We equip response vehicles for police bomb squads and need a remotely driven, tracked bomb disposal robot with an arm.
Each force has its own vehicles and technicians, and much of the work is in railway carriages.

1. Volume: 40 a year. Price aim: EUR 45,000 each.
2. It must stow in a vehicle bay 1,100 mm long and 1,000 mm high, and pass along an aisle 520 mm wide.
3. Mass ready to run: 62 kg. Two people lift it by its sides; allow 400 N a side.
4. On level ground it lifts 5 kg at 700 mm ahead of its tracks, and 100 N at 150 mm ahead. It picks objects off the ground.
5. In an aisle it must also reach between the seats on either side.
6. It grips objects up to 190 mm wide. Nothing may drop or sag when power fails or the stop button is pressed.
7. It drives at 2 km/h, climbs a 15 degree loading ramp with nothing in its grip, and mounts a 100 mm kerb.
8. It runs for 4 hours of stop-and-go work on 24 V, and is charged inside the vehicle without being opened.
9. It is commanded by radio or, where radio is barred, over an optical fibre that it carries itself, out to 150 m. Our consoles take LC plugs to IEC 61754-20.
10. The operator must see the way ahead, the grip, and the arm from above.
11. It works in rain and mud and is rinsed with a hose.
12. A force's own technician must be able to change batteries and a damaged fibre on site with hand tools.
13. The maker is a small machine shop. It can pay for one moulding tool and can't grind gear teeth.

The designer's answer:

**An arm longer than the vehicle**

The aisle comes first. Tracks 70 mm wide at 350 mm centres give 420 mm, the carrying rails make it 460, and the knob on the fibre spool brings the total to 467. The tracks are 800 mm long, so their diagonal is about 900 mm and the robot can't turn in an aisle. The arm therefore stands on a turret that slews 150 degrees each way.

The shoulder lies 237 mm behind the front of the tracks and 335 mm above the floor. I make the upper arm 480 mm, the forearm 300 mm and the hand 287 mm to the heel of the jaws, together 1,067 mm. That reaches 830 mm ahead. A straight boom of this length, laid back over the deck, would need 237 + 1,067 = 1,304 mm of a 1,100 mm bay. So the arm folds: the upper arm lies back, and the forearm folds forward between two beams 78 mm apart.

For the kerb I consider flippers, but they need at least one more motor, gear and brake. Raising the front wheels does the same job here. The track's sloping front run reaches 110 mm up, so a 100 mm kerb meets it just below its upper end.

This has a price. The front contact with the ground is now 259 mm behind the front of the tracks. Five kilograms at full reach pull with 49 N x 1.09 m = 53 N m about that line. Against it I put the two 3.2 kg batteries behind the middle and make the sprockets of C45 steel. Their teeth run in grit, and their weight at the tail holds the arm down. I estimate tipping at 6.9 kg straight ahead and 6.7 kg over the right side. That is thin, so the controller keeps a load chart.

**Driving**

Each side has a 250 W gearmotor with a spring brake, giving 25 N m at 75 rpm. Turning on the spot is the hard case. With friction of 0.7, 445 mm of track on the ground and an estimated 70 kg, the scrubbing moment is 0.7 x 687 N x 0.445 m / 4 = 53.5 N m. That is 153 N a side, or 12 N m at the sprocket. The ramp needs about 7 N m. One turn moves 15 lugs at 33.9 mm, so 75 rpm gives 0.64 m/s.

The track is the one piece that I can't cut or print, so it gets the mould. It is rubber, pressed over two bought aramid belts, and the same piece fits both sides. Jack screws push the front axle forward to tension it.

**Joints that hold without power**

Strain wave gears would be smaller, but they can be driven backwards and cost more. I use 50:1 worm sets at shoulder, elbow and wrist, bought finished from a gear maker because the shop can't grind them. The shoulder worm's lead angle is atan(2/26) = 4.4 degrees, below the friction angle of about 6 degrees for greased bronze on steel. Vibration can still make a worm creep, so shoulder and elbow motors also have brakes.

- Shoulder: 5 kg at 1.067 m is 52 N m, and I estimate 57 N m for the arm itself. The drive is rated at 155 N m.
- Elbow: 5 kg needs 29 N m, plus about 17 for forearm and hand, against 70. With 100 N at 150 mm ahead, and the elbow no further back than the shoulder, it needs about 56.
- Wrist: 5 kg needs 14 N m, plus about 3 for the hand, against 21. With 100 N held level it would need about 32, which is its peak. Heavy objects must therefore be lifted with the hand within about 40 degrees of vertical.
- Turret: a 7.5 N m motor through 121:17 teeth gives about 50 N m. A slip clutch yields at about 78 N m when the arm is knocked.
- Hand roll: 6 N m, with a brake.

The elbow's motor and worm sit inside the forearm, because the folded forearm takes the room between the beams. Torque passes through hexagons on the shafts.

The fingers are 95 mm long and swing 81 degrees, which opens the jaws 215 mm. Links keep the jaws parallel. A 12 x 2 trapezoidal screw pushes the nut with 3,000 N, which the motor's current limit sets. At the shut position that gives 1,500 N x 18.1 / 93.3 = 290 N at each jaw, and the screw holds by friction. A 3 mm lead would slope at 5.2 degrees, too near the 6 of friction; 2 mm gives 3.3 degrees, but the jaws take 19 s to open fully instead of 13.

**What forty a year allows**

The hull is 8 mm aluminium side plates welded to a bent 3 mm belly and nose. Welds shrink, so the trays inside have 1 mm of shim space a side. The 10 mm deck is milled for the slewing bearing and for sealing cords, and is screwed on. Gear housings, beams and forearm are milled from 6061; the fingers, jaws and yokes, which have small sections, are 7075. The beams are pocketed to a 2.5 mm floor. Hoods, pods, cheeks and the spool are sintered nylon, since their ducts and bosses would otherwise each call for a mould.

**Wires, fibre and sight**

Wires climb through the turret's hollow spindle, the left cheek, a 15 mm bore in the shoulder shaft, the right beam and the elbow shaft. They leave the forearm through the wrist's trunnion in a short loop to the hand. Through turret, shoulder and elbow they are fine-stranded and lie loose. Endless roll needs a slip ring, but only two ways, for the grip motor.

The spool carries 200 m of 1.6 mm armoured fibre, with a rotary joint in its axle. It can wind at 0.7 m/s on the bare core, faster than the robot drives, and a clutch slips to match. There is one camera on the nose, one on the hand and a zoom camera on a rear mast. The bay's height takes a fixed mast, so I leave out a folding joint.

Two 24 V, 20 Ah packs hold 960 Wh, a mean of 240 W for 4 hours. Each has its own breaker and contactor.

**Building and opening it**

The hull is welded and painted, then gets its running gear, trays and boards. Turret and shoulder gearing are built on the bench and go on with the deck. Forearm, hand and beams follow, then mast and spool, and last the batteries. Plugs under the hatch let deck, arm and mast part from the hull; the radio unplugs at its own end, but the fibre must be cut at its splice.

The stowed arm rests on that hatch. If the robot is dead, an 8 mm key in the end of the shoulder worm lifts it; ten turns give 72 degrees.

**Going down the list**

1. Price: not costed; parts, labour and the mould's share must be summed against the EUR 45,000 before release. One mould, bought worm sets and printed covers serve it.
2. Size: met. About 975 mm long with the fibre's guide rod and the tracks at full take-up, 467 mm wide, under 890 mm high with the camera tilted down.
3. Mass: missed. I estimate nearly 70 kg against 62; the steel sprockets are part of that. Lightening the tail would cost lifting capacity, so I ask the buyer: can 70 kg stand, or may the packs, 6.4 kg, be carried separately, which still leaves over 63 kg? Lifting: to be tested. At 70 kg a side carries about 343 N on average; the right one, with mast and spool, carries more and must be weighed against the 400 N. A pull at a rail's end also loads one post far more than the other.
4. Lifting: reach is met, with 820 mm at shoulder height and about 765 mm at the floor, the tracks at full take-up. Torque suffices, with the wrist's limit above. Stability is to be tested: the chart allows 5 kg at full reach only on slopes to 3 degrees, and 100 N within 0.6 m of the turret's axis to 4 degrees. With a load beyond 0.5 m it drives at 0.1 m/s at most.
5. Reach to either side: met. The turret slews past 90 degrees, and 1,164 mm from its axis less half the aisle, 260 mm, leaves 904 mm.
6. Grip width: met, 215 mm. Holding without power: to be tested; wrist and grip have no brake and rely on friction. The grip screw's lead angle is 3.3 degrees and the wrist worm's atan(1/18) = 3.2 degrees, against about 6 of friction. Both must hold their full load without power while shaken; if the wrist creeps, its motor needs a spring brake and the forearm more length, as its two motors stand only 19 mm apart. The camera's tilt has no brake either, and the maker of its worm gearmotor must confirm that it holds.
7. Speed: met, 2.3 km/h. Ramp and kerb: to be tested; the chart allows the empty arm to 20 degrees.
8. Four hours: to be tested. Charging closed: met, through a socket on the tail.
9. Fibre: met, 200 m with LC plugs. The guide is fixed, so turns may heap up; the wound fibre fills two thirds of the space. Winding in the full length must be tried, and if turns spill over the rim the guide must traverse. Radio range: to be tested.
10. Sight: not shown for every position. Three cameras look ahead, along the hand and down from the mast, but the hand's doesn't roll with the gripper, and a quarter turn brings a finger in front of its lens. The views must be worked out, and that camera moved if the mast's can't show the grip. The nose lamp's cable lies exposed and needs a guard.
11. Rain and hose: to be tested. Covers are bedded on sealant, and the drive, shoulder, elbow and wrist shafts have lip seals; the hand's roll has only sealed bearings, and needs a lip seal ahead of them if water gets past.
12. Service: met for packs and drum. Packs, 102 x 210 mm over their ears, lift out through the hatch's 151 x 216 mm opening; drum and fibre change together after the lid, one plug, a slit grommet and three screws. Missed for the fibre from hull to drum, which is fusion spliced: a sealed LC coupler must replace the splice, with plugs that can be fitted by hand and spare fibre on both sides, so that the ends still meet after a damaged piece is cut off. The coupler's place and the loops of spare fibre have still to be worked out, clear of drum, radio and arm.
13. Tooling: met, one mould and no gear teeth ground in the shop.

One point stays open with the gear maker: the order names H7 for the worm wheels' hexagon bores, without which the joints may have more play than I allow, and the maker has still to confirm it.

The model below doesn't yet have these:

- Sealed LC coupler between hull and drum: no release without it.
- Spare fibre on both sides of the coupler: no release without it.
- Guard over the nose lamp's cable: to be drawn before release.

Release also waits for the costing, for the buyer's word on the mass, and for wrist and grip to hold when shaken.

design.py (build123d, millimetres) builds the pieces and their assembly, and ends with product, the parts list, where each made piece names the folder of its shop programs. Its other words: bodies: what moves as one, the first standing still; joins: how the copies of a body hold; joints: a tree, each at 0 in the pose drawn; stops: copies that meet at the end of a range; loops: pins that close a linkage; couples: gears, screws, belts and cables; rolls: how it runs on the floor; order: each copy with the way it comes from, and how far; show: about six seconds of the product at work; along: threaded on before the wire is fixed; yearly: how many are made in a year; spec: the ratings, loads, sizes and flows of such a product; drives: what moves each axis; tools: tool points with their payload; harnesses: wires and cables with their ends, holds and runs, cut to length. Part 1 of 5:

FILE: design.py
"""Tracked bomb disposal robot with a folding five-axis arm. The nose points to -y; the robot's left is +x."""

from collections import defaultdict, namedtuple
from contextlib import contextmanager
from math import acos, asin, atan2, cos, degrees, hypot, pi, radians, sin, tan

from build123d import *


def polar(r, angle, centre=(0, 0)):
    return centre[0] + r * cos(radians(angle)), centre[1] + r * sin(radians(angle))


def bolt_circle(d, count, start=0, centre=(0, 0)):
    return [polar(d / 2, start + 360 * k / count, centre) for k in range(count)]


def grid(xs, ys):
    return [(x, y) for x in xs for y in ys]


# ---- Standards
CLEAR = {3: 3.4, 4: 4.5, 5: 5.5, 6: 6.6, 8: 9}  # ISO 273 clearance holes
SINK = {3: 6.8, 4: 9, 5: 11.2, 6: 13.5}  # countersinks for ISO 10642
PITCH = {3: 0.5, 4: 0.7, 5: 0.8, 6: 1, 8: 1.25}
PILOT = 2.3  # for 2.9 tapping screws
PLAY = 0.04  # comes off a spigot or shaft that slips in
RUNNING_BORE = 6.03  # reamed, to turn on a 6 mm dowel
K6, G6 = 0.01, -0.01  # a journal stands this much over its bearing's bore: pressed, sliding
N7 = 0.02  # comes off a bore that a bearing, bush or pin is pressed into
CORD_D, CORD_GROOVE = 3, (4.2, 2.3)  # sealing cord, squeezed 23 % when its cover lies metal on metal
BACKLASH = 0.08  # of each gear, in modules
BEARINGS = {"6002": (15, 32, 9), "6004": (20, 42, 12), "6005": (25, 47, 12), "6201": (12, 32, 10), "6804": (20, 32, 7),
            "6805": (25, 37, 7), "6808": (40, 52, 7), "6901": (12, 24, 6), "7002": (15, 32, 9), "7004": (20, 42, 12), "7901": (12, 24, 6),
            "32007": (35, 62, 18)}  # ISO 15, ISO 355
SEALS = {20: 35, 25: 40, 35: 52}  # ISO 6194 lip seals: shaft and bore
SEAL_W, WASHER_T, AXLE_WASHER_T = 7, 4, 3
RING_SEALS, RING_SEAL_LIP = {6: (12, 2), 24: (32, 4), 35: (42, 4)}, 0.5  # narrow lip seals of type G: shaft, bore and width, and how far the shaft spreads the lip
CABLE_WAY, CABLE_GUIDE = 15, (13, 19, 0.8)  # the bore of shoulder and elbow shaft; bore and flange of the nylon guide in each mouth
SHEET, BEND_R = 3, 4

# ---- Hull
HULL_HALF, SIDE_T = 125, 8
INSIDE_HALF = HULL_HALF - SIDE_T
BELLY_Z, DECK_Z, DECK_T = 50, 220, 10
RIM_Z = DECK_Z - DECK_T
NOSE_Y, DECK_FRONT, DECK_REAR, TAIL_Y = -280, -190, 296, 345
CHIN_Z, SHELF_Z = 120, 150
TAIL_Z = RIM_Z - (TAIL_Y - DECK_REAR)  # the tail falls at 45 degrees
BELLY_LINE = [(NOSE_Y + SHEET / 2, SHELF_Z - SHEET), (NOSE_Y + SHEET / 2, CHIN_Z + 1), (DECK_FRONT + 0.5, BELLY_Z + SHEET / 2),
              (TAIL_Y - SHEET / 2, BELLY_Z + SHEET / 2), (TAIL_Y - SHEET / 2, TAIL_Z - 0.5), (DECK_REAR - 0.5, RIM_Z - 1.5)]
NOSE_LINE = [(NOSE_Y, SHELF_Z - SHEET / 2), (DECK_FRONT + SHEET / 2, SHELF_Z - SHEET / 2), (DECK_FRONT + SHEET / 2, RIM_Z)]
TAIL = Plane((0, *(Vector(BELLY_LINE[-1]) + Vector(BELLY_LINE[-2])).multiply(0.5))[:3], x_dir=(1, 0, 0), z_dir=(0, 1, 1)).offset(SHEET / 2)
NOSE = Plane((0, DECK_FRONT, 178), x_dir=(1, 0, 0), z_dir=(0, -1, 0))
CHARGE_X, STOP_X, KEY_X, FIBRE_GLAND_X, RADIO_GLAND_X, NOSE_GLAND_X = 0, 45, 90, -98, -66, -70  # the tail's socket and switches
LAMP_AT, LAMP_FEET, LAMP_AIM = (62, -252), [(-21, 0), (21, 0)], Pos(0, 0, 18) * Rot(10, 0, 0)  # dipped, to light the ground under the cross shaft
RISER_T, RISER_H = 18, 40  # lifts the driving camera to look over the cross shaft
BAR_W, BAR_H, RIM_BAR_W = 20, 12, 8
BAR_YS = (DECK_FRONT + SHEET + BAR_W / 2, DECK_REAR - 1.6 - BAR_W / 2)
DECK_CORD = (SIDE_T / 2 - HULL_HALF, BAR_YS[0], HULL_HALF - SIDE_T / 2, BAR_YS[1], 10, 0)  # all screws stand outside it
BAR_SCREW_XS, BAR_SCREW_OUT, RIM_BAR_X = (-70, 70), 6, HULL_HALF + RIM_BAR_W / 2
RIM_SCREW_YS = [BAR_YS[0] + (BAR_YS[1] - BAR_YS[0]) * k / 7 for k in range(8)]
DECK_SCREWS = grid((-RIM_BAR_X, RIM_BAR_X), RIM_SCREW_YS) + grid(BAR_SCREW_XS, (BAR_YS[0] - BAR_SCREW_OUT, BAR_YS[1] + BAR_SCREW_OUT))
HATCH, HATCH_LAP, HATCH_SCREW_OUT = (-46, 52, 105, 268), 15, 9.5  # the opening over the batteries
HATCH_CORD = (*HATCH, 10, 3.8)
HATCH_SCREWS = [*grid((HATCH[0] - HATCH_SCREW_OUT, HATCH[2] + HATCH_SCREW_OUT), (62, 127, 193, 258)), *grid((0, 59), [HATCH[1] - HATCH_SCREW_OUT]),
                *grid((6, 53), [HATCH[3] + HATCH_SCREW_OUT])]  # the rear pair stands closer, so that the hatch fits one way only
REST_Y, REST_SCREWS, STOWED = 200, [(-13, 0), (13, 0)], -15  # stowed: the shoulder's angle with the forearm on its rest
VENT_AT, TEST_PORT = (-97, -9), (75, 118)  # the hull is leak-tested through the port
TRAY_L, TRAY_LIP, TRAY_SCREW_YS, TRAY_SCREW_Z = 212, 34, (-85, 85), 28
TRAY_SHIM = 1  # a side, for the weld's shrinkage and the coat; shim washers, chosen at assembly, fill it
BATTERY_TRAY, BOARD_TRAY = (160, 137), (-56, 95)  # middle and top face
CONVERTER, CONVERTER_Y, CONVERTER_FEET = (34, 56, 28), 10, [(0, -33), (0, 33)]  # under the battery tray
PACK, PACK_X, PACK_EARS = (102, 186, 70), 52, [(22, -99), (22, 99)]
MAT_T, EAR_Z, EAR_T = 2, 3, 4

# ---- Boards: size, fixing holes, and where each connector stands
Board = namedtuple("Board", "size holes plugs")
BOARD_T, STANDOFF = 1.6, 10
POWER = Board((130, 112), [*grid((-60, 60), (-51, 1, 51)), (0, -51), (19, 51)],
              {"J1": (-46, 48), "J2": (6, 48), "J3": (35, 30), "J4": (53, 13), "J5": (32, 50), "J6": (51, -11), "J7": (28, -24), "J8": (37, -43), "J9": (-14, -50),
               "J10": (-32, -50), "J11": (-19, 49.5)})
DRIVE = Board((130, 90), grid((-60, 14, 60), (-40, 40)), {"J1": (32, -35), "J2": (6, -30), "J3": (-38, 30.5), "J4": (0, 30), "J5": (38, 30.5), "J6": (-38, 39),
                                                          "J7": (0, 39), "J8": (38, 39), "J9": (52, -24)})
JOINT = Board((130, 62), grid((-60, 0, 60), (-26, 26)), {"J1": (-55, 0), "J2": (-22, 23), "J3": (14, 23), "J4": (56, 0), "J5": (-44, -17), "J6": (42, -23)})
ANGLE = Board((22, 26), [(-1, -9), (-1, 9)], {"J1": (6.5, 0)})
POWER_AT, DRIVE_AT = Pos(-42, -49), Pos(-42, 56)
JOINT_AT, COMPUTER_AT = Pos(74, 38) * Rot(0, 0, 90), Pos(70, -68)
COMPUTER, COMPUTER_FEET = (60, 66, 30), grid((-34, 34), (-26, 26))

# ---- Running gear
TRACK_X, TRACK_W, BAND_T, CLEAT_H, CLEATS = 175, 70, 7, 9, 51
LUG_W, LUG_H, LUG_FOOT, LUG_TIP = 14, 11, 16, 8  # drive and guide lugs
CORD_BELT, CORD_DEPTH = (11, 31), 1  # the edges of the two aramid belts in a track, and its pitch line under the inner face
WHEEL_D, WHEEL_W, WHEEL_WEB, GROOVE_W = 120, 68, 38, 16
HUB_D, HUB_FLANGE, HUB_SCREWS = 48, 54, bolt_circle(40, 3, 90)
HUB_SEATS = (-20, -11, 4, 14)  # where the 6002 and the 6201 begin and end, from the wheel's middle
SPACER_STEP = HUB_SEATS[2] - 3  # where the spacer between their inner rings narrows
ROAD_WHEELS = [(-160 + 145 * k, CLEAT_H + BAND_T + WHEEL_D / 2) for k in range(3)]
IDLER = (-343, 177)  # the track's pitch line is then 51 of the sprocket's pitches long
SPROCKET_D, SPROCKET_TEETH, SPROCKET_SCREWS = 160, 15, bolt_circle(90, 8)
DISC_D, DISC_SCREWS = SPROCKET_D - 29, bolt_circle(108, 4, 45)  # the disc that keeps mud out of the sprocket's dish
SPROCKET = (285, CLEAT_H + BAND_T + SPROCKET_D / 2)
TRACK_LOOP = [(*IDLER, WHEEL_D / 2), (*ROAD_WHEELS[0], WHEEL_D / 2), (*SPROCKET, SPROCKET_D / 2)]
WALL = HULL_HALF - TRACK_X  # the hull's side, from a wheel's middle
DRIVE_PILOT, DRIVE_SCREWS, DRIVE_HEX = 50, bolt_circle(64, 4, 45), 17
DRIVE_SEATS, DRIVE_STUB, DRIVE_KEY, DRIVE_KEY_Z, SPROCKET_HUB = (-52.5, -32), 17, (5, 5, 25), -73, (-9, 15)
AXLE_ARM_T, TENSION_Z, TENSION_YS, TENSION_RELEASE, TENSION_TAKE_UP = 10, 132, (-261, -218), 18, 10
AXLE_ARM_END, JACK_Y, JACK_L, JACK_OUT, JACK_SCREWS = -197, -171, 45, 7, [(0, -11), (0, 11)]
RAIL_D, RAIL_X, RAIL_Z, RAIL_YS = 18, 221, 163, (-255, 350)
POST_D, POST_L, POST_YS, POST_Z, LUG_T = 16, 87, (-80, 200), 134, 5

# ---- Gearmotors: diameter, gearbox and whole length, boss, bolt circle and thread, shaft, its length and key
Motor = namedtuple("Motor", "d gear length boss pcd m shaft out key")
SHOULDER_MOTOR = Motor(52, 50, 130, 32, 42, 5, 12, 30, 4)
SLEW_MOTOR = Motor(42, 50, 120, 25, 35, 4, 8, 28, 3)
ELBOW_MOTOR = Motor(42, 38, 115, 25, 32, 4, 8, 25, 3)
WRIST_MOTOR = Motor(32, 27, 72, 16, 26, 3, 6, 20, 2)
ROLL_MOTOR = Motor(32, 36, 92, 16, 26, 3, 6, 20, 2)
GRIP_MOTOR = Motor(32, 30, 68, 16, 26, 3, 6, 16, 2)
BOSS_H = 2
MINI_FEET, MINI_LEAD = grid((-25, 8), (-9, 9)), (-56, -12.5)  # 46 x 32 worm gearmotor of pan, tilt and spool
MINI_PINION, MINI_WHEEL, MINI_FACE, MINI_SHAFT = 17, 51, 6, 6
PINION_HUB, GEAR_SHOULDER, GEAR_HUB = (14, 12), (23, 0.5), (32, 13.5)  # diameter and end
MINI_CENTRES = (MINI_PINION + MINI_WHEEL) / 2
HEAD_TEETH, HEAD_PINION_HUB, HEAD_GEAR_HUB = 34, (18, 12), (30, 13.5)  # pan and tilt are geared 1:1, so that the motors' absolute encoders read the head itself

# ---- Worm drives; lengths along the worm count from the wheel's axis toward the motor
Worm = namedtuple("Worm", "module d thread seat tail wall spigot bearing motor face hub shaft hexagon wheel_hexagon")
WORM_RATIO, MOTOR_PLATE_T = 50, 8
SHOULDER_WORM = Worm(2, 26, 18, 33, 55, 58, 29, "7004", SHOULDER_MOTOR, 20, 13, 35, 30, 36)
ELBOW_WORM = Worm(1.5, 21, 14, 25, 43, 46, 22, "7002", ELBOW_MOTOR, 16, 11, 25, 21, 26)
WRIST_WORM = Worm(1, 18, 10, 16, 29, 32, 18, "7901", WRIST_MOTOR, 12, 11, 20, 17, 21)

# ---- Turret and shoulder
TURRET_Y, TURRET_D, TURRET_TOP = -85, 210, 244
SLEW_BEARING, SLEW_BEARING_Z = (55, 120, 15), 216
INNER_SCREWS, OUTER_SCREWS, RING_SCREWS = bolt_circle(65, 8, 22.5), bolt_circle(105, 8), bolt_circle(133, 6)
SLEW_MODULE, RING_TEETH, SLEW_TEETH, RING_W, SLEW_W = 1.25, 121, 17, 13, 12  # both gears are hardened
SLEW_BUSH, SOCKET_SPIGOT = (16, 20, 8), 25  # the bush takes the tooth force off the motor's shaft
SLEW_HUB = (SLEW_BUSH[0] - PLAY, SLEW_W + SLEW_BUSH[2] + 2)
SLEW_X, SKIRT_BORE = -SLEW_MODULE * (RING_TEETH + SLEW_TEETH) / 2, TURRET_D - 6
SOCKET_H, SOCKET_FLOOR, SOCKET_SCREWS = 60, 6, [polar(28.5, a) for a in (-100, -50, 50, 100)]
CAN_D, CAN_BORE, CAN_H, CAN_SEAT, CAN_OUTLET, CAN_SCREW = 46, 42.6, 87, 10, 205, 200
SHOULDER_Y, SHOULDER_Z = -182, 335
DROP = TURRET_TOP - SHOULDER_Z  # the turret's top, from the shoulder axis
SET_BACK = TURRET_Y - SHOULDER_Y
DRUM_R, DRUM_HALF, DRUM_BORE, DRUM_LID, DRUM_FRONT = 58, 38, 109, 28, -47
SHIM_T = 0.5  # chosen at assembly, to preload the taper roller bearings
DRUM_LUGS = [polar(61, a) for a in (-33, 50, 130, 213)]
DRUM_FEET, DRUM_DOWELS = grid((-30, 30), (13, 49)), grid((-30, 30), (31,))
WORM_CAP, WORM_CAP_T = (-DRUM_HALF, -24, DRUM_HALF, 22), 16
WORM_SHIM = (30, 42, 0.5)  # DIN 988; chosen and lapped at assembly, so that the cap holds the worm's bearings without end float
CAP_SCREWS, PLATE_SCREWS = [(-30, 0), (30, 0)], [(-32, 0), (32, 0)]
CHEEK_R, CHEEK_IN, CHEEK_OUT, CHEEK_OPENING, COVER_SCREWS = 62, 63.5, 96, 66, bolt_circle(77, 4, 45)
PRINT_WALL = 3
CHEEK_BUSH = (28, 32, 20)  # runs on the shoulder shaft, and so keeps the left cheek and its angle board true to it
SHOULDER_MAGNET, TURRET_MAGNET = (20, 27), (25, 32)  # the cheek's bush and the deck's hole pass over them
HAND_KEY, KEY_PLUG = 8, (12, 10)  # without power, ten turns of a hexagon key in the worm's end lift the arm off the hatch; a plug in the cap covers it
RIGHT_CHEEK_SCREWS, LEFT_CHEEK_SCREWS = [(-72, -52), (-84, -44)], [(72, 27), (92, 27)]  # from the turret's axis
HOOD_HALF, HOOD_SCREWS, HOOD_GLAND = 37, grid((-43, 43), (42, 84)), (64, 16)
DUCT_HALF, DUCT_H, HOOD_SILL = 19, 26, 2
SPINDLE_WAYS = [(5.5, (3.5, -2)), (5.5, (-3.5, 2))]  # for the arm's and the turret's wires, in the seal that closes the spindle

# ---- Upper arm: x from shoulder to elbow, y up, z to the left
UPPER_L, UPPER_RISE = 480, 12
BEAM_IN, BEAM_T, BEAM_WALL, BEAM_PAD, BEAM_BOSS, BEAM_COVER_T = 39, 20, 2.5, 4, 10, 1.5
ELBOW_R, SEAM_X, BEAM_RIB_Y, BEAM_POSTS = 56, 395, 15, [(42, 44), (378, -15)]
BEAM = [(0, 0, CHEEK_R), (76, -37, -20), (UPPER_L, 0, ELBOW_R), (-21, 55, 30)]
BEAM_COVER_HOLE = CHEEK_BUSH[1] + 3
WEB_L, WEB_T, WEB_SCREW_XS = 130, 10, (-50, 0, 50)
WEBS = [Pos(175, 60) * Rot(0, 0, -3), Pos(285, -22) * Rot(0, 0, 175)]

# ---- Forearm: x from elbow to wrist, y up, z to the right
FORE_L, FORE_RISE, WRIST_R = 300, 18, 38
FORE_LEFT, FORE_RIGHT, FORE_BOSS, FORE_FLOOR, FORE_UNDER, FORE_CAP_T, FORE_COVER_T = -34, 32, 38, 28.5, -73, 3, 1.5
FOREARM = [(0, 0, ELBOW_R), (-52, -36, -6), (-40, FORE_UNDER + 6, 6), (175, FORE_UNDER + 40, 40), (258, -94, -40), (FORE_L + 25, -47, 3), (FORE_L + 34, -30, -6),
           (FORE_L, 0, WRIST_R), (216, 46, -8), (194, 46, 10)]
WHEEL_PLANE, LID_SEAT, LID_FACE = 7, -11, -17
Lid = namedtuple("Lid", "spigot flange m screws bearing magnet plug mouth")
ELBOW_LID = Lid(83, 102, 4, bolt_circle(93, 3, 90), "6005", (25, 32), 33, 46)
WRIST_LID = Lid(55, 69.5, 4, bolt_circle(62, 3, 90), "6804", (12, 20), 26, 28)
MAGNET_W, ELBOW_TIP = 4, 3
FORE_SCREWS = [(35, -66), (205, -61), (279, -45), (254, 33.5), (194, 51.5), (130, 52), (66, 52)]
FORE_CAP_SCREWS = [[(-37, -64), (22, -66), (40, 48)], [(268, 31), (320, -42), (291, -45)]]
FORE_SEAMS = [[(29, -80), (29, -53), (58, -24), (58, 80)], [(285, -80), (285, -41), (258, -14), (258, 80)]]  # between the cover and the two caps
FORE_LEDGE = 5.5  # each cap reaches this far under the cover, which is bedded on it
MOUNT_SCREWS = (27, 39)  # above the worm's axis
FORE_BOARD_AT = (124, 12)
HUMP_X, HUMP_PEAK, HUMP_WAY, HUMP_SCREWS = 217, (240, 74), (-19, 226, 13, 260), grid((246,), (-26, 20))

# ---- Hand: x to the left, y up, z from the wrist axis toward the jaws
HAND_FALL = 21
YOKE_IN, YOKE_T = 39, 8
YOKE_SCREWS, YOKE_DOWELS = [(84, -11), (74, -21)], [(73, -10), (85, -22)]
CASE_REAR, CASE_FLOOR, CASE_FRONT, LID_FRONT, BARREL_FRONT = 68, 71, 90, 94, 120
ROLL_TEETH, ROLL_LINE, ROLL_GEARS_Z, ROLL_GEAR_W = (54, 28, 22), 145, 81, 8
ROLL_IDLER_AT = polar((ROLL_TEETH[0] + ROLL_TEETH[1]) / 2, ROLL_LINE)
ROLL_MOTOR_AT = polar((ROLL_TEETH[1] + ROLL_TEETH[2]) / 2, ROLL_LINE, ROLL_IDLER_AT)
JUNCTION_AT = (60, ROLL_MOTOR_AT[1])
ROLL_CASE = [(-34, -27, 5), (34, -27, 5), (47, -4, -8), (*JUNCTION_AT, 21), (*ROLL_MOTOR_AT, 21), (-47, -4, -8)]
CASE_SCREWS = [(-22, -27), (22, -27), (-32, 54), (32, 54)]
POD_R, POD_SCREW_ANGLES, POD_DUCT = 19, {-1: (-57, 22), 1: (225, 158)}, polar(19.5, -80)
MOTOR_POD_L, JUNCTION_POD_L = ROLL_MOTOR.length + 4, 46
SLIP_RING_FEET = [(0, -16), (0, 16)]
HAND_CAMERA_Y, CAMERA_RISE = 50, 6  # a camera's screws and wires, and its lens above them
CAMERA, CAMERA_FEET, BEZEL_SCREWS = (56, 30, 40), [(-13, 0), (13, 0)], [(-24.8, 0), (24.8, 0)]
PALM_STEP, PALM_SCREW_Z, GRIP_FACE, PALM_FRONT, PALM_HALF, PALM_T, PLATE_T = 141, 131, 152, 164, 43, 36, 5
PALM_DOGS, DOG = (45, 135, 225, 315), (4, 3)  # ISO 4028 screws, whose points stand in holes of the spindle
SPINDLE_STEPS, SPINDLE_BORE = [(43, CASE_FRONT + 1), (40 + K6, BARREL_FRONT - 0.5), (40 - PLAY, PALM_STEP - 2)], 33
PALM_SCREWS, BRIDGE_SCREWS, BRIDGE = grid((152,), (-36, -24, 24, 36)), grid((217,), (-7.5, 7.5)), (211, 223)
FINGER_PIVOT, FINGER_L, FINGER_SHUT, FINGER_SWING = (185, 36), 95, 11, 81
FINGER_LOW, FINGER_HIGH, FORK_HALF = -12.6, 17.8, 8.2
CRANK_R, CRANK_SHUT, GRIP_LEAD = 20, 25, 2  # a steeper screw could creep open without power
LINK_OFFSET, LINK_T, LINK_ROOM = (14, -11.5), 5, 5.2
LINK_SHOULDER = 5.5  # of the links' screws: longer than the thickest painted plate
SCREW_START, SCREW_THREAD, SCREW_SLOT, SCREW_WASHER = 158.5, (169, BRIDGE[0] - 1), 9, 157.3
NUT_REAR, NUT_FRONT = -7, 8.4
THRUST_BEARING = (6, 19, 4)  # takes the screw's thrust when the jaws grip
JAW_PIVOT = polar(FINGER_L, -FINGER_SHUT, FINGER_PIVOT)
CRANK_PIN = polar(CRANK_R, -90 - CRANK_SHUT, FINGER_PIVOT)
NUT_TRAVEL = CRANK_R * (sin(radians(CRANK_SHUT)) + sin(radians(FINGER_SWING - CRANK_SHUT)))
JAW_L, JAW_HEEL, PAD_T = 40, 8.5, 2
PAD_W, PAD_XS = 7, (12.5, 36)  # two strips with a groove between them, in which a pipe seats as in a V-block

# ---- Mast and camera head
MAST_X, MAST_Y, MAST_D = -100, 265, 35
MAST_BORE = MAST_D + 0.3  # takes the drawn tube with its tolerance and its paint
PAN_TUBE, PAN_PLAY = (20, 14), 0.05
FOOT, FOOT_H, FOOT_SCREWS = (-36, -132, 36, 35), 30, [(-10, -125), (24, -125), (-10, 26), (12, 26)]
MAST_SOCKET_T, MAST_SOCKET_H, MAST_SOCKET_SCREWS = 20, 55, grid((-30, 30), (-34, 7))
MAST_FOOT_Z, FOOT_LEAD = DECK_Z + FOOT_H, (14, -108)
MAST_TOP, COLLAR_Z, COLLAR_H, TILT_Z = 687, 672, 28, 795
NECK_STEM = 24  # runs in the collar's seal
COLLAR_BEARING = COLLAR_H - RING_SEALS[NECK_STEM][1] - 0.5  # the top of the upper bearing
MAST_HOLE, MAST_WAYS = 18, [(4, (4, -2.5)), (4, (-2, 1.5))]  # in the deck, and in the seal that closes it
WEEP_Y = -60  # the foot drains on to the deck
KNUCKLE_HALF, KNUCKLE_DROP, KNUCKLE_SEAT = 17, 30, 10
HEAD_DOWN, HEAD_OFFSET = 27, 30
HEAD, HEAD_W, HEAD_FLOOR, HEAD_LID_T, HEAD_ROUND = (-103, -31, 33, 31), 59, 4, 7, 6
HEAD_SCREWS = grid((HEAD[0] + 5.5, HEAD[2] - 5.5), (HEAD[1] + 5.5, HEAD[3] - 5.5))
HEAD_GROOVE, HEAD_FACE = ((48, -78), (48, 16), 9), HEAD[2] - 1  # along its top, and the floor of the recess round window and lamp
TILT_MOTOR_Z, ZOOM_Z, ZOOM_FEET, HEAD_LAMP_Z = 20, 43, [(-10, 0), (10, 0)], 14
RADIO, RADIO_Z, RADIO_Y, RADIO_FEET = (72, 48, 80), 440, 28, [(-30, 0), (30, 0)]

# ---- Spool: x forward, y up, z to the right from the bracket's outer face
SPOOL_Y, SPOOL_Z, SPOOL_D, SPOOL_W, SPOOL_CORE, BRACKET_T = 239, 322, 190, 82, 150, 4
SPOOL_MOTOR_ANGLE, SPOOL_MOTOR_TURN, BRACKET_SCREWS = 35, 110, grid((-28, 0, 60), (-87,))
WINDER_ROOM, WINDER_DEPTH, WINDER_SCREWS = (-65, -17, 15, 17), 26, [(22, 0), *grid([-42], (-24, 24))]  # the cover of the spool's motor
SPOOL_SEATS, SPOOL_SCREWS, SPOOL_HUB_END, ROTARY_JOINT = (17, 32), bolt_circle(32, 3, 75), 38, (7, 22)
FIBRE_BEND, FIBRE_D, FIBRE_Z = 28.5, 1.6, 70.5  # the fibre turns on this radius, from the rotary joint to the coupler and on to the core
ROTOR_HOLE = 14  # passes the LC plug of the joint's pigtail when the drum is drawn off
FORMER = polar((SPOOL_CORE + FIBRE_D) / 2 - FIBRE_BEND, -45)
COUPLER, COUPLER_AT = (20, 10, 7), Rot(0, 0, -45) * Pos(3.5, -FIBRE_BEND, FIBRE_Z)  # IEC 61754-20 LC adapter
SPOOL_WEB, SPOOL_LID, SPOOL_LID_SCREWS = SPOOL_HUB_END + 4, (80.5, 83), bolt_circle(134, 3, 100)
GUIDE_AT, GUIDE_RISE, GUIDE_L, GUIDE_Z, EYE_PLACES = (-112, 52), 14, 205, 45, (42, 183)
SPOOL_KNOB = polar(36, -30)

# ---- Screws of the cable clips
CLIP_DS, CLIP_EYE, PILLAR_H, SHORT_PILLAR_H = {"Cable clip": 4, "Wide cable clip": 5}, (7.5, 3.3), 50, 8
TRAY_CLIPS = {"radio front": (-32, -80), "radio rear": (-32, 60), "mast front": (16, -60), "mast rear": (16, 80), "stop front": (36, -80), "stop rear": (36, 50),
              "charge front": (-49, -80), "charge rear": (-49, 50)}
TRAY_PILLARS = [(27.5, -52), (33, -6)]
TURRET_CLIP_SCREWS = [(54, -CLIP_EYE[0]), (-21, 33)]
LID_CLIP_SCREW, FORE_PILLAR, HEAD_CLIP_SCREW = (34, -CLIP_EYE[0]), (235, CLIP_EYE[0]), (-69, 15)
BEAM_CLIP_SCREWS, SHELF_CLIP_SCREW, CHEEK_BRIDGE = grid((110, 240), [BEAM_RIB_Y]), (-30, -243), (14, -25)


# ======== Sketches and features
X, Y, Z = Vector(1, 0, 0), Vector(0, 1, 0), Vector(0, 0, 1)
CENTRE = [(0, 0)]
FLIP = Rot(180, 0, 0)
ALONG_Y = Plane(origin=(0, 0, 0), x_dir=Z, z_dir=Y)  # sketch (z, x), depth y


def tangents(circles):
    """For each circle of a counter-clockwise loop, the headings on which a taut band meets and leaves it."""
    leave = [degrees(atan2(b[1] - a[1], b[0] - a[0]) + asin((a[2] - b[2]) / hypot(b[0] - a[0], b[1] - a[1])))
             for a, b in zip(circles, circles[1:] + circles[:1])]
    turns = [(leave[k] - leave[k - 1]) % 360 - 360 * (c[2] < 0) for k, c in enumerate(circles)]
    return [(out - turn, out) for out, turn in zip(leave, turns)]


def outline(circles, inset=0):
    """A sketch of lines and arcs drawn counter-clockwise round circles (x, y, r); r < 0 is an inside corner, 0 a sharp one."""
    circles = [(x, y, r - inset) for x, y, r in circles]
    arcs = [[Vector(polar(c[2], heading - 90, c)) for heading in (a, (a + b) / 2, b)] for c, (a, b) in zip(circles, tangents(circles))]
    edges = []
    for arc, following in zip(arcs, arcs[1:] + arcs[:1]):
        if (arc[0] - arc[2]).length > 1e-6:
            edges.append(Edge.make_three_point_arc(*arc))
        edges.append(Edge.make_line(arc[2], following[0]))
    return Face(Wire(edges))


def polygon(points):
    return Face(Wire.make_polygon(points))


def circle(d, centre=(0, 0)):
    return Pos(*centre) * Face(Wire.make_circle(d / 2))


def frame(x0, y0, x1, y1, r=0, grow=0):
    return outline([(x0 + r, y0 + r, r), (x1 - r, y0 + r, r), (x1 - r, y1 - r, r), (x0 + r, y1 - r, r)], -grow)


def oblong(w, h, r=0):
    return frame(-w / 2, -h / 2, w / 2, h / 2, r)


def slot(a, b, width):
    return outline([(*a, width / 2), (*b, width / 2)])


def with_bosses(sketch, d, points, r):
    """A pocket that leaves these bosses standing in its wall, with the corners of an end mill of radius r."""
    room = (sketch - [circle(d, point) for point in points]).faces().sort_by(SortBy.AREA)[-1]
    return Face(room.outer_wire().offset_2d(-r).offset_2d(r))


def hexagon(flats):
    return polygon(bolt_circle(flats / cos(pi / 6), 6))


def shifted(points, by):
    return [(x + by[0], y + by[1]) for x, y in points]


def swapped(points):
    return [(y, x) for x, y in points]


def folded(line):
    """The section of a sheet that is bent along this middle line."""
    right, left = [], []
    headings = [degrees(atan2(b[1] - a[1], b[0] - a[0])) for a, b in zip(line, line[1:])]
    for point, before, after in zip(line, headings[:1] + headings, headings + headings[-1:]):
        turn = (after - before + 180) % 360 - 180
        if turn == 0:
            right.append((*polar(SHEET / 2, before - 90, point), 0))
            left.append((*polar(SHEET / 2, before + 90, point), 0))
        else:
            middle = (BEND_R + SHEET / 2) * (1 if turn > 0 else -1)
            centre = polar(middle / cos(radians(turn / 2)), before + turn / 2 + 90, point)
            right.append((*centre, SHEET / 2 + middle))
            left.append((*centre, SHEET / 2 - middle))
    return outline(right + left[::-1])


def toothed(module, teeth, addendum=1):
    """An involute gear of 20 degrees, with a tooth on +x."""
    pitch = module * teeth / 2
    base, root, tip = pitch * cos(radians(20)), pitch - 1.25 * module, pitch + addendum * module
    involute = lambda r: tan(acos(min(base / r, 1))) - acos(min(base / r, 1))
    half = lambda r: degrees((pi / 2 - BACKLASH) / teeth + involute(pitch) - involute(r))
    low, edges = max(base, root), []
    for k in range(teeth):
        on = lambda r, side, tooth=k: polar(r, 360 * tooth / teeth + side * half(r))
        for side in (-1, 1):
            edges.append(Edge.make_three_point_arc(on(low, side), on(pitch, side), on(tip, side)))
            if low > root:
                edges.append(Edge.make_line(on(root, side), on(low, side)))
        edges += [Edge.make_three_point_arc(on(tip, -1), on(tip, 0), on(tip, 1)), Edge.make_line(on(root, 1), on(root, -1, k + 1))]
    return Face(Wire(edges))


def stepped(start, outside, inside=(), edge=0.5):
    """The half section of a turned piece. Steps are (diameter, the z at which it ends), from start; edges are chamfered."""
    def side(steps):
        ends = [start] + [z for _, z in steps]
        return [Vector(d / 2, z) for (d, _), a, b in zip(steps, ends, ends[1:]) for z in (a, b)]
    corners, points = side(outside) + side(inside or [(0, outside[-1][1])])[::-1], []
    for a, b, c in zip(corners[-1:] + corners, corners, corners[1:] + corners[:1]):
        size = min(edge, 0.3 * (b - a).length, 0.3 * (c - b).length)
        broken = size >= 0.15 and b.X > 0 and (b - a).cross(c - b).Z > 0
        points += [b + (a - b).normalized() * size, b + (c - b).normalized() * size] if broken else [b]
    return Plane.XZ * polygon(points)


def pad(sketch, z0, z1, plane=Plane.XY, mode=Mode.ADD):
    extrude(plane.offset(min(z0, z1)) * sketch, abs(z1 - z0), dir=plane.z_dir, mode=mode)


def pocket(sketch, z0, z1, plane=Plane.XY):
    pad(sketch, z0, z1, plane, Mode.SUBTRACT)


def holes(d, points, mouth, end, plane=Plane.XY, sink=0):
    """Holes from mouth to end along the plane's normal; sink is the diameter of a 90 degree countersink or lead-in."""
    way = Location() if end > mouth else FLIP
    up = (Align.CENTER, Align.CENTER, Align.MIN)
    with Locations(*[plane.location * Pos(x, y, mouth) * way for x, y in points]):
        Cylinder(d / 2, abs(end - mouth), align=up, mode=Mode.SUBTRACT)
        if sink:
            Cone(sink / 2, d / 2, (sink - d) / 2, align=up, mode=Mode.SUBTRACT)


def seat(d, mouth, end, centre=(0, 0), plane=Plane.XY):
    holes(d, [centre], mouth, end, plane, sink=d + 1)


def sunk(m, points, mouth, end, plane=Plane.XY):
    holes(CLEAR[m], points, mouth, end, plane, SINK[m])


def cord_groove(line, mouth, way):
    *corners, grow = line
    outer, inner = (frame(*corners, grow + side * CORD_GROOVE[0] / 2).outer_wire() for side in (1, -1))
    pocket(Face(outer, [inner]), mouth, mouth + way * CORD_GROOVE[1])


def keyway_top(bore, height):
    """DIN 6885: how far a hub's keyway reaches from the axis."""
    return bore / 2 + 0.4 * height + 0.2


def keyway(bore, width, height, z0, z1):
    pocket(frame(0, -width / 2, keyway_top(bore, height), width / 2), z0, z1)


def key_seat(shaft, key, z):
    width, height, length = key
    pocket(slot((0, z - (length - width) / 2), (0, z + (length - width) / 2), width), shaft / 2 - 0.6 * height, shaft, Plane.YZ)


def hexagon_end(flats, z0, z1):
    pocket(Face(circle(2 * flats).outer_wire(), [hexagon(flats - PLAY).outer_wire()]), z0, z1)


def rim(part, z):
    """The outer edges of the largest flat face at this height."""
    return max((f for f in part.faces().filter_by(Plane.XY) if abs(f.center().Z - z) < 1e-4), key=lambda f: f.area).outer_wire().edges()


def centres(worm):
    return (worm.d + worm.module * WORM_RATIO) / 2


def motor_screws(motor):
    return bolt_circle(motor.pcd, 4, 45)


def sensor_reach(magnet):
    """From a shaft's axis to the middle of its angle board."""
    return magnet[1] / 2 + 1 + ANGLE.size[0] / 2


def placed(place, points):
    return [tuple((place * Pos(*p)).position)[:2] for p in points]


def sensor_screws(magnet, angle):
    return placed(Rot(0, 0, angle) * Pos(sensor_reach(magnet), 0), ANGLE.holes)


# ======== Hull
def make_side_plate():
    with BuildPart() as plate:
        pad(outline([(DECK_FRONT, BELLY_Z, 0), (TAIL_Y - 6, BELLY_Z + 6, 6), (TAIL_Y, TAIL_Z, 0), (DECK_REAR, RIM_Z, 0), (DECK_FRONT, RIM_Z, 0),
                     (DECK_FRONT - 8, SHELF_Z + 8, -8), (NOSE_Y, SHELF_Z, 0), (NOSE_Y, CHIN_Z, 0)]), 0, SIDE_T)
        holes(16, ROAD_WHEELS, SIDE_T, 0)
        holes(DRIVE_PILOT, [SPROCKET], SIDE_T, 0)
        holes(CLEAR[6], shifted(DRIVE_SCREWS, SPROCKET), SIDE_T, 0)
        holes(8, grid(TENSION_YS, [TENSION_Z]), SIDE_T, 0)
        holes(8, grid(POST_YS, [POST_Z]), SIDE_T, 0)
        holes(12, [TEST_PORT], SIDE_T, 0)
        holes(5, shifted(JACK_SCREWS, (JACK_Y, TENSION_Z)), SIDE_T, 0)
        for tray in (BATTERY_TRAY, BOARD_TRAY):
            holes(4, shifted(grid(TRAY_SCREW_YS, [TRAY_SCREW_Z]), tray), SIDE_T, 0)
    return plate.part


def make_belly():
    with BuildPart() as belly:
        pad(folded(BELLY_LINE), -INSIDE_HALF, INSIDE_HALF, Plane.YZ)
        holes(22.3, grid((CHARGE_X, STOP_X, KEY_X), [0]), 1, -SHEET - 1, TAIL)  # IEC 60947-5-1 panel holes
        holes(12.3, [(FIBRE_GLAND_X, 0), (RADIO_GLAND_X, 0)], 1, -SHEET - 1, TAIL)
    return belly.part


def make_nose_sheet():
    with BuildPart() as nose:
        pad(folded(NOSE_LINE), -INSIDE_HALF, INSIDE_HALF, Plane.YZ)
        holes(CLEAR[3], CAMERA_FEET, 0, -SHEET, NOSE)
        holes(8.3, CENTRE, 0, -SHEET, NOSE)
        holes(12.3, [(NOSE_GLAND_X, 0)], 0, -SHEET, NOSE)
        holes(5.4, shifted(LAMP_FEET, LAMP_AT), SHELF_Z, SHELF_Z - SHEET)  # M4 clinch nuts
        holes(3, [SHELF_CLIP_SCREW], SHELF_Z, SHELF_Z - SHEET)
    return nose.part


def make_camera_riser():
    """On the nose sheet; it is stepped to clear deck and turret, and the camera's wires run up inside it."""
    width, height, _ = CAMERA
    top, feet = RISER_H + CAMERA_RISE + height / 2, shifted(CAMERA_FEET, (0, RISER_H))
    with BuildPart() as riser:
        pad(frame(-width / 2, -15, width / 2, top, 11), 0, RISER_T)
        pocket(frame(-width, RIM_Z - NOSE.origin.Z - 2, width, top), 0, 4)
        pocket(slot((0, 0), (0, RISER_H), 10), 6.5, RISER_T - 2.5)
        holes(8.3, CENTRE, 0, 7)
        pad(circle(7.7, (0, RISER_H)), RISER_T, RISER_T + 8)  # locates the camera's case, and lines its hole
        holes(5, [(0, RISER_H)], RISER_T - 2.5, RISER_T + 8, sink=8)
        holes(PILOT, CAMERA_FEET, 0, 8)
        holes(CLEAR[3], feet, 4, RISER_T)
        holes(6.5, feet, 4, RISER_T - 4)
    return riser.part


def make_cross_bar():
    with BuildPart() as bar:
        pad(oblong(2 * INSIDE_HALF, BAR_W), -BAR_H, 0)
        holes(4, grid(BAR_SCREW_XS, [BAR_SCREW_OUT]), 0, -BAR_H)
    return bar.part


def make_rim_bar():
    with BuildPart() as bar:
        pad(frame(-RIM_BAR_W / 2, DECK_FRONT, RIM_BAR_W / 2, DECK_REAR), -BAR_H, 0)
        holes(4, grid([0], RIM_SCREW_YS), 0, -BAR_H)
    return bar.part


def make_deck():
    turret = (0, TURRET_Y)
    floor = SLEW_BEARING_Z - DECK_Z
    with BuildPart() as deck:
        pad(frame(-HULL_HALF - RIM_BAR_W, DECK_FRONT, HULL_HALF + RIM_BAR_W, DECK_REAR, 4, 2), -DECK_T, 0)
        seat(SLEW_BEARING[1], 0, floor, turret)
        holes(92, [turret], 0, floor - 1)
        holes(TURRET_MAGNET[1] + 2, [turret], 0, -DECK_T)
        holes(5, shifted(OUTER_SCREWS, turret) + shifted(FOOT_SCREWS, (MAST_X, MAST_Y)), 0, -DECK_T)
        holes(4, shifted(RING_SCREWS, turret), 0, -DECK_T)
        holes(4, HATCH_SCREWS, 0, -8.5)
        holes(3, shifted(sensor_screws(TURRET_MAGNET, 90), turret), 0, -DECK_T)
        cord_groove(DECK_CORD, -DECK_T, 1)
        cord_groove(HATCH_CORD, 0, -1)
        pocket(frame(*HATCH, 10), 0, -DECK_T)
        holes(MAST_HOLE, [(MAST_X, MAST_Y)], 0, -DECK_T)
        holes(8, [VENT_AT], 0, -DECK_T)
        sunk(4, DECK_SCREWS, 0, -DECK_T)
    return deck.part


def make_hatch():
    with BuildPart() as hatch:
        pad(frame(*HATCH, 10, HATCH_LAP), 0, SHEET)
        holes(CLEAR[4], HATCH_SCREWS + shifted(REST_SCREWS, (0, REST_Y)), SHEET, 0)
    return hatch.part


def make_arm_rest():
    """Its top slopes with the underside of the stowed forearm."""
    slope, (y, z) = radians(FORE_RISE - STOWED), polar(UPPER_L, UPPER_RISE + STOWED, (SHOULDER_Y, SHOULDER_Z))
    top = lambda ahead: z + FORE_UNDER / cos(slope) + (y - REST_Y + ahead) * tan(slope) - DECK_Z - SHEET
    with BuildPart() as rest:
        pad(polygon([(-24, 0), (24, 0), (12, top(9)), (-12, top(9))]), -8, 8)
        pocket(polygon([(top(-9), -9), (top(12), -9), (top(12), 12)]), -24, 24, Plane.YZ)
        holes(4, swapped(REST_SCREWS), 0, 18, ALONG_Y)
    return rest.part


TRAY_LINE = [(side * (INSIDE_HALF - TRAY_SHIM - SHEET / 2), z) for side, z in ((-1, TRAY_LIP), (-1, -SHEET / 2), (1, -SHEET / 2), (1, TRAY_LIP))]
PACK_PLACES = [Pos(side * PACK_X, 0) for side in (-1, 1)]
PACK_SCREWS = [p for place in PACK_PLACES for p in placed(place, PACK_EARS)]
UNDER_TRAY_SCREWS = shifted(CONVERTER_FEET, (0, CONVERTER_Y)) + [*TRAY_CLIPS.values()]
TRAY_BOARDS = {"Power board": (POWER, POWER_AT), "Drive board": (DRIVE, DRIVE_AT), "Joint board": (JOINT, JOINT_AT)}


def tray_blank():
    pad(folded(TRAY_LINE), -TRAY_L / 2, TRAY_L / 2, Plane.XZ)
    holes(5, grid(TRAY_SCREW_YS, [TRAY_SCREW_Z]), -HULL_HALF, HULL_HALF, Plane.YZ)


def make_battery_tray():
    with BuildPart() as tray:
        tray_blank()
        holes(7.1, PACK_SCREWS, 0, -SHEET)  # M4 clinch standoffs
        holes(3, UNDER_TRAY_SCREWS, 0, -SHEET)
    return tray.part


def make_battery_mat():
    """It keeps the packs clear of the screws that end in the tray."""
    with BuildPart() as mat:
        pad(oblong(2 * PACK_X + PACK[0], PACK[1], 6), 0, MAT_T)
        holes(6, UNDER_TRAY_SCREWS, MAT_T, 0)
    return mat.part


def make_board_tray():
    with BuildPart() as tray:
        tray_blank()
        holes(4.2, [p for board, place in TRAY_BOARDS.values() for p in placed(place, board.holes)], 0, -SHEET)
        holes(3, placed(COMPUTER_AT, COMPUTER_FEET) + TRAY_PILLARS, 0, -SHEET)
    return tray.part


def bare_board(board):
    with BuildPart() as card:
        pad(oblong(*board.size, 2), 0, BOARD_T)
        holes(3.2, board.holes, 0, BOARD_T)
    return card.part


def make_power_board():
    return bare_board(POWER)


def make_drive_board():
    return bare_board(DRIVE)


def make_joint_board():
    return bare_board(JOINT)


def make_angle_board():
    return bare_board(ANGLE)


# ======== Running gear; z points away from the hull, from the middle of the track
def cleat_places():
    """Places on the inside of the track, at even steps along its cords from the sprocket's rearmost point; y points outward."""
    (_, leave), spans = tangents(TRACK_LOOP)[-1], []
    arcs = [(TRACK_LOOP[-1], 90, leave % 360), *[(c, *t) for c, t in zip(TRACK_LOOP[:-1], tangents(TRACK_LOOP))], (TRACK_LOOP[-1], 0, 90)]
    for (c, a, b), (following, _, _) in zip(arcs, arcs[1:] + arcs[:1]):
        straight = (Vector(polar(following[2], b - 90, following)) - Vector(polar(c[2], b - 90, c))).length
        spans.append((c, a, (c[2] + CORD_DEPTH) * radians(b - a), straight))
    pitch, places = sum(arc + straight for *_, arc, straight in spans) / CLEATS, []
    for k in range(CLEATS):
        run = k * pitch
        for c, a, arc, straight in spans:
            if 0 <= run < arc + straight:
                places.append(Pos(c[0], c[1]) * Rot(0, 0, a + degrees(min(run, arc) / (c[2] + CORD_DEPTH)) + 180) * Pos(min(arc - run, 0), c[2]))
            run -= arc + straight
    return places


def make_track():
    top = BAND_T + CLEAT_H
    cleat = polygon([(-8.5, BAND_T - 2), (8.5, BAND_T - 2), (5, top), (-5, top)])
    lug = polygon([(-LUG_TIP / 2, -LUG_H), (LUG_TIP / 2, -LUG_H), (LUG_FOOT / 2, 1), (-LUG_FOOT / 2, 1)])
    with BuildPart() as track:
        pad(outline(TRACK_LOOP, -BAND_T), -TRACK_W / 2, TRACK_W / 2)
        pocket(outline(TRACK_LOOP), -TRACK_W / 2, TRACK_W / 2)
        for side in (-1, 1):
            pocket(outline(TRACK_LOOP, -2 * CORD_DEPTH), side * CORD_BELT[0], side * CORD_BELT[1])
        extrude([place * cleat for place in cleat_places()], TRACK_W / 2, both=True)
        extrude([place * lug for place in cleat_places()], LUG_W / 2, both=True)
    return track.part


def tyre_section(bore, d, inner):
    """One side of a wheel: its dished face and its tread, in to z = inner."""
    web, side, r = WHEEL_WEB / 2, WHEEL_W / 2, d / 2
    return [(r, inner), (r, side - 2), (r - 2, side), (r - 13, side), (r - 18, web), (bore / 2, web)]


def make_wheel():
    half = [(WHEEL_D / 2 - LUG_H - 2, GROOVE_W / 2), *tyre_section(HUB_D, WHEEL_D, GROOVE_W / 2)]
    with BuildPart() as wheel:
        revolve(Plane.XZ * polygon(half + [(r, -z) for r, z in half[::-1]]), Axis.Z)
        holes(9, bolt_circle(69, 6), WHEEL_W / 2, -WHEEL_W / 2)
    return wheel.part


def make_wheel_hub():
    web = WHEEL_WEB / 2
    with BuildPart() as hub:
        revolve(stepped(-web - 3, [(HUB_FLANGE, -web), (HUB_D - PLAY, web)], [(32 - N7, HUB_SEATS[1] + 0.5), (27, HUB_SEATS[2]), (32 - N7, web)]), Axis.Z)
        holes(4, HUB_SCREWS, web, web - 13)
    return hub.part


def make_hub_cap():
    web = WHEEL_WEB / 2
    with BuildPart() as cap:
        revolve(stepped(HUB_SEATS[3] + 0.3, [(31.8, web), (HUB_FLANGE, web + 4), (30, web + 8)], [(27, web + 1), (20, web + 5), (0, web + 8)]), Axis.Z)
        holes(CLEAR[4], HUB_SCREWS, web + 4, web)
    return cap.part


AXLE_END = HUB_SEATS[3] - 0.8  # so that the end screw clamps both inner rings and their spacer to the axle's shoulder
JOURNALS = [(20, HUB_SEATS[0]), (15 + G6, SPACER_STEP - 1), (12 + G6, AXLE_END)]


def make_bearing_spacer():
    with BuildPart() as spacer:
        revolve(stepped(HUB_SEATS[1], [(19.5, SPACER_STEP), (18, HUB_SEATS[2])], [(15.2, SPACER_STEP - 0.5), (12.2, HUB_SEATS[2])], 0.3), Axis.Z)
    return spacer.part


def make_stub_axle():
    with BuildPart() as axle:
        revolve(stepped(WALL - 7, [(16 - PLAY, WALL), (32, WALL + 5), *JOURNALS]), Axis.Z)
        holes(8, CENTRE, WALL - 7, WALL + 17)
        holes(6, CENTRE, AXLE_END, AXLE_END - 17)
    return axle.part


def make_cross_shaft():
    end = TRACK_X + AXLE_END
    half = [(28, HULL_HALF), (24 - PLAY, HULL_HALF + AXLE_ARM_T + 2), *((d, TRACK_X + z) for d, z in JOURNALS)]
    other_half = [(d, -z) for (d, _), (_, z) in zip(half[1:], half)][::-1]
    with BuildPart() as shaft:
        revolve(stepped(-end, other_half + half), Axis.Z)
        for side in (-1, 1):
            holes(6, CENTRE, side * end, side * (end - 17))
    return shaft.part

def make_axle_arm():
    with BuildPart() as arm:
        pad(outline([(*IDLER, 21), (-272, TENSION_Z + 5, 20), (AXLE_ARM_END - 4, TENSION_Z - 11, 4), (AXLE_ARM_END - 4, TENSION_Z + 11, 4),
                     (-250, TENSION_Z + 45, -30)]), 0, AXLE_ARM_T)
        holes(24, [IDLER], AXLE_ARM_T, 0)
        for y in TENSION_YS:
            pocket(slot((y - TENSION_RELEASE, TENSION_Z), (y + TENSION_TAKE_UP, TENSION_Z), 8.5), 0, AXLE_ARM_T)
        holes(5, [(AXLE_ARM_T / 2, IDLER[0])], IDLER[1] + 22, IDLER[1], ALONG_Y)
    return arm.part


def make_jack_block():
    with BuildPart() as block:
        pad(oblong(14, 34, 3), 0, 12)
        holes(CLEAR[5], JACK_SCREWS, 12, 0)
        holes(6, [(0, JACK_OUT)], 7, -7, Plane.YZ)
    return block.part


def make_sprocket():
    r = SPROCKET_D / 2
    gap = outline([(r - LUG_H + 2.5, -1.6, 3.5), (r + 2, -LUG_FOOT / 2 - 0.9, 0), (r + 2, LUG_FOOT / 2 + 0.9, 0), (r - LUG_H + 2.5, 1.6, 3.5)])
    with BuildPart() as sprocket:
        pad(circle(SPROCKET_D), -GROOVE_W / 2, GROOVE_W / 2)
        extrude([Rot(0, 0, 360 * k / SPROCKET_TEETH + 180) * gap for k in range(SPROCKET_TEETH)], GROOVE_W, both=True, mode=Mode.SUBTRACT)
        pad(circle(70 - 0.2), SPROCKET_HUB[0], GROOVE_W / 2 + 2)
        pad(circle(36), *SPROCKET_HUB)
        holes(5, SPROCKET_SCREWS, GROOVE_W / 2, -GROOVE_W / 2)
        pocket(hexagon(DRIVE_HEX), *SPROCKET_HUB)
    return sprocket.part


def make_sprocket_rim():
    with BuildPart() as ring:
        revolve(Plane.XZ * polygon([(35, GROOVE_W / 2), *tyre_section(70, SPROCKET_D, GROOVE_W / 2)]), Axis.Z)
        holes(CLEAR[5], SPROCKET_SCREWS[::2], WHEEL_W / 2, 0)
        holes(PILOT, DISC_SCREWS, WHEEL_W / 2, 0)
    return ring.part


def make_sprocket_disc():
    web, face = WHEEL_WEB / 2, WHEEL_W / 2
    with BuildPart() as disc:
        pad(circle(DISC_D), face - PRINT_WALL, face)
        chamfer(rim(disc, face), 1)
        for point in DISC_SCREWS:
            pad(circle(12, point), web, face)
        holes(7, DISC_SCREWS, face, web + PRINT_WALL)
        holes(CLEAR[3], DISC_SCREWS, face, web)
    return disc.part


def make_drive_housing():
    end = SPROCKET_HUB[0] - 1
    with BuildPart() as housing:
        revolve(stepped(WALL - SIDE_T + 0.5, [(DRIVE_PILOT - PLAY, WALL), (78, WALL + 7), (52, end)], [(42, DRIVE_SEATS[1] + 12), (SEALS[20], end)]), Axis.Z)
        holes(CLEAR[6], DRIVE_SCREWS, WALL + 7, WALL)
    return housing.part


def make_drive_shaft():
    end = SPROCKET_HUB[1] - 0.5
    with BuildPart() as shaft:
        revolve(stepped(DRIVE_KEY_Z - 15, [(DRIVE_STUB - PLAY, DRIVE_SEATS[0] - 1), (20 + K6, DRIVE_SEATS[0] + 12), (25, DRIVE_SEATS[1]), (20 + K6, end)]), Axis.Z)
        hexagon_end(DRIVE_HEX, SPROCKET_HUB[0], end)
        key_seat(DRIVE_STUB, DRIVE_KEY, DRIVE_KEY_Z)
        holes(8, CENTRE, end, end - 24)
    return shaft.part


def make_rail():
    with BuildPart() as rail:
        pad(circle(RAIL_D), *RAIL_YS)
        pocket(circle(RAIL_D - 4), *RAIL_YS)
    return rail.part


def make_rail_lug():
    top = RAIL_Z - POST_Z - RAIL_D / 2 * cos(asin((RAIL_X - HULL_HALF - POST_L - LUG_T) / (RAIL_D / 2)))
    with BuildPart() as lug:
        pad(outline([(0, 0, 10), (16, top, 0), (-16, top, 0)]), 0, LUG_T)
        holes(CLEAR[8], CENTRE, 0, LUG_T)
    return lug.part


def make_rail_post():
    with BuildPart() as post:
        revolve(stepped(0, [(POST_D, POST_L)], [(POST_D - 6, POST_L)], 0), Axis.Z)
    return post.part


# ======== Worm drives
def worm_blank(worm):
    bore, _, width = BEARINGS[worm.bearing]
    relief, tip = worm.d - 2.5 * worm.module - 0.25, worm.d + 2 * worm.module
    steps = [(relief, -worm.thread), (tip, worm.thread)]
    if relief < bore + 3:
        steps = [(bore + 4, 3 - worm.seat), *steps, (relief, worm.seat - 3), (bore + 4, worm.seat)]
    else:
        steps.append((relief, worm.seat))
    return stepped(-worm.seat - width, [(bore + K6, -worm.seat), *steps, (bore + K6, worm.tail)], [(0, worm.seat), (worm.motor.shaft, worm.tail)], 0.3)


def worm_shaft(worm):
    """A right-hand worm of one start; at z = 0 its gap looks to +x."""
    lead, r, m = pi * worm.module, worm.d / 2, worm.module
    half = lambda depth: lead / 4 + BACKLASH * m / 2 + depth * tan(radians(20))
    gap = Plane.XZ * polygon([(r - 1.25 * m, -half(-1.25 * m)), (r + 1.1 * m, -half(1.1 * m)), (r + 1.1 * m, half(1.1 * m)), (r - 1.25 * m, half(-1.25 * m))])
    one_turn = Solid.sweep(gap, Wire([Edge.make_helix(lead, lead, r)]), is_frenet=True)
    with BuildPart() as thread:
        pad(Rot(0, 0, 90) * circle(worm.d + 2 * m), -worm.thread, worm.thread)
        for k in range(-4, 4):
            add(Pos(0, 0, k * lead) * one_turn, mode=Mode.SUBTRACT)
    with BuildPart() as shaft:
        revolve(worm_blank(worm), Axis.Z)
        pocket(circle(2 * worm.d), -worm.thread, worm.thread)
        keyway(worm.motor.shaft, worm.motor.key, worm.motor.key, worm.seat + 3, worm.tail)
        if worm is SHOULDER_WORM:
            end = -worm.seat - BEARINGS[worm.bearing][2]
            pocket(hexagon(HAND_KEY), end, end + 10)
        add(thread.part)
    return shaft.part


def worm_wheel(worm):
    """A throated wheel to DIN 3975, on a hexagon; the hub points to +z."""
    # Its flanks are hobbed to the worm and bear along lines; they are drawn as plain helices
    m, half, r = worm.module, worm.face / 2, worm.module * WORM_RATIO / 2
    twist, boss = degrees(worm.face * (m / worm.d) / r), collar(worm) + 6
    teeth = Pos(0, 0, -half) * Rot(0, 0, -twist / 2) * toothed(m, WORM_RATIO, 1.5)
    with BuildPart() as wheel:
        add(Solid.extrude_linear_with_rotation(teeth, (0, 0, -half), (0, 0, worm.face), twist))
        revolve(Rot(0, 0, 180 / WORM_RATIO) * (Plane.XZ * circle(worm.d - 2 * m, (centres(worm), 0))), Axis.Z, mode=Mode.SUBTRACT)
        for side in (-1, 1):
            pocket(circle(2 * r - 8 * m), side * 1.5 * m, side * half)
        revolve(stepped(-half, [(boss, worm.hub - 1), (collar(worm), worm.hub)], edge=0), Axis.Z)
        pocket(hexagon(worm.wheel_hexagon), -half, worm.hub)
    return wheel.part


def collar(worm):
    """What bears on the inner ring of the wheel's bearings."""
    return 1.2 * worm.shaft


def wheel_seat(worm):
    hexagon_end(worm.wheel_hexagon, -worm.face / 2, worm.hub)


def motor_plate(worm, shape):
    """The motor stands on z = 8; the spigot enters the gear housing."""
    pad(shape, 0, MOTOR_PLATE_T)
    pad(circle(worm.spigot - PLAY), -2, 0)
    seat(worm.motor.boss, MOTOR_PLATE_T, MOTOR_PLATE_T - 3)
    holes(worm.motor.shaft + 6, CENTRE, MOTOR_PLATE_T, -2)
    sunk(worm.motor.m, motor_screws(worm.motor), 0, MOTOR_PLATE_T)


# ======== Turret
def make_ring_gear():
    with BuildPart() as gear:
        pad(toothed(SLEW_MODULE, RING_TEETH), 0, RING_W)
        pocket(circle(SLEW_BEARING[1] + PLAY), 0, RING_W)
        sunk(4, RING_SCREWS, RING_W, 0)
    return gear.part


def keyed_pinion(module, teeth, width, motor, hub=None):
    length = hub[1] if hub else width
    with BuildPart() as pinion:
        pad(toothed(module, teeth), 0, width)
        if hub:
            pad(circle(hub[0]), width, length)
        pocket(circle(motor.shaft), 0, length)
        keyway(motor.shaft, motor.key, motor.key, 0, length)
    return pinion.part


def make_slew_pinion():
    return keyed_pinion(SLEW_MODULE, SLEW_TEETH, SLEW_W, SLEW_MOTOR, SLEW_HUB)


BEARING_TOP = SLEW_BEARING_Z + SLEW_BEARING[2] - TURRET_TOP


def make_turret_base():
    skirt = DECK_Z + 1 - TURRET_TOP
    with BuildPart() as base:
        pad(circle(TURRET_D), skirt, 0)
        chamfer(rim(base, 0), 3)
        seat(SKIRT_BORE, skirt, -10)
        pad(circle(77), BEARING_TOP, -10)
        pad(circle(SLEW_BEARING[0] - PLAY), skirt, BEARING_TOP)
        pocket(circle(46), 0, -10)
        seat(25, -10, skirt)
        holes(CLEAR[5], INNER_SCREWS, 0, BEARING_TOP)
        holes(10, INNER_SCREWS, 0, -6)
        seat(SOCKET_SPIGOT, 0, -10, (SLEW_X, 0))
        holes(4, shifted(SOCKET_SCREWS, (SLEW_X, 0)) + RIGHT_CHEEK_SCREWS + LEFT_CHEEK_SCREWS + HOOD_SCREWS, 0, -10)
        holes(3, TURRET_CLIP_SCREWS, 0, -10)
        sunk(6, shifted(DRUM_FEET, (0, -SET_BACK)), -10, 0)
        holes(6, shifted(DRUM_DOWELS, (0, -SET_BACK)), 0, -10)
    return base.part


def make_turret_spindle():
    with BuildPart() as spindle:
        revolve(stepped(DECK_Z - DECK_T - 5 - TURRET_TOP, [(25 - PLAY, -10), (30, -8)], [(20, -8)], 0.7), Axis.Z)
    return spindle.part


def make_motor_socket():
    with BuildPart() as socket:
        revolve(stepped(-10, [(SOCKET_SPIGOT - PLAY, 0), (66, 8), (58, SOCKET_H)],
                        [(SLEW_BUSH[1] - N7, SLEW_BUSH[2] - 10), (SLEW_BUSH[0] + 1, SOCKET_FLOOR - 3), (SLEW_MOTOR.boss, SOCKET_FLOOR), (43, SOCKET_H - CAN_SEAT), (CAN_D, SOCKET_H)]), Axis.Z)
        for x, y in SOCKET_SCREWS + [polar(28.5, a) for a in (140, 180, 220)]:
            pocket(slot((1.12 * x, 1.12 * y), (1.5 * x, 1.5 * y), 15), 8, SOCKET_H)
        holes(CLEAR[4], SOCKET_SCREWS, 8, 0)
        sunk(4, motor_screws(SLEW_MOTOR), 0, SOCKET_FLOOR)
        holes(3, [(0, SOCKET_H - CAN_SEAT / 2)], 29, 0, Plane.YZ.rotated((0, 0, CAN_SCREW)))
    return socket.part


CAN_Z = TURRET_TOP + SOCKET_H - CAN_SEAT
SLEW_LEAD_Z = TURRET_TOP + SOCKET_FLOOR + SLEW_MOTOR.length + 4  # the wires leave the motor's end face, under the can's lid


def make_motor_can():
    with BuildPart() as can:
        revolve(stepped(0, [(CAN_D - PLAY, CAN_H)], [(CAN_BORE, CAN_H)]), Axis.Z)
        holes(7, [(0, SLEW_LEAD_Z - CAN_Z)], CAN_D / 2, 0, Plane.YZ)
    return can.part
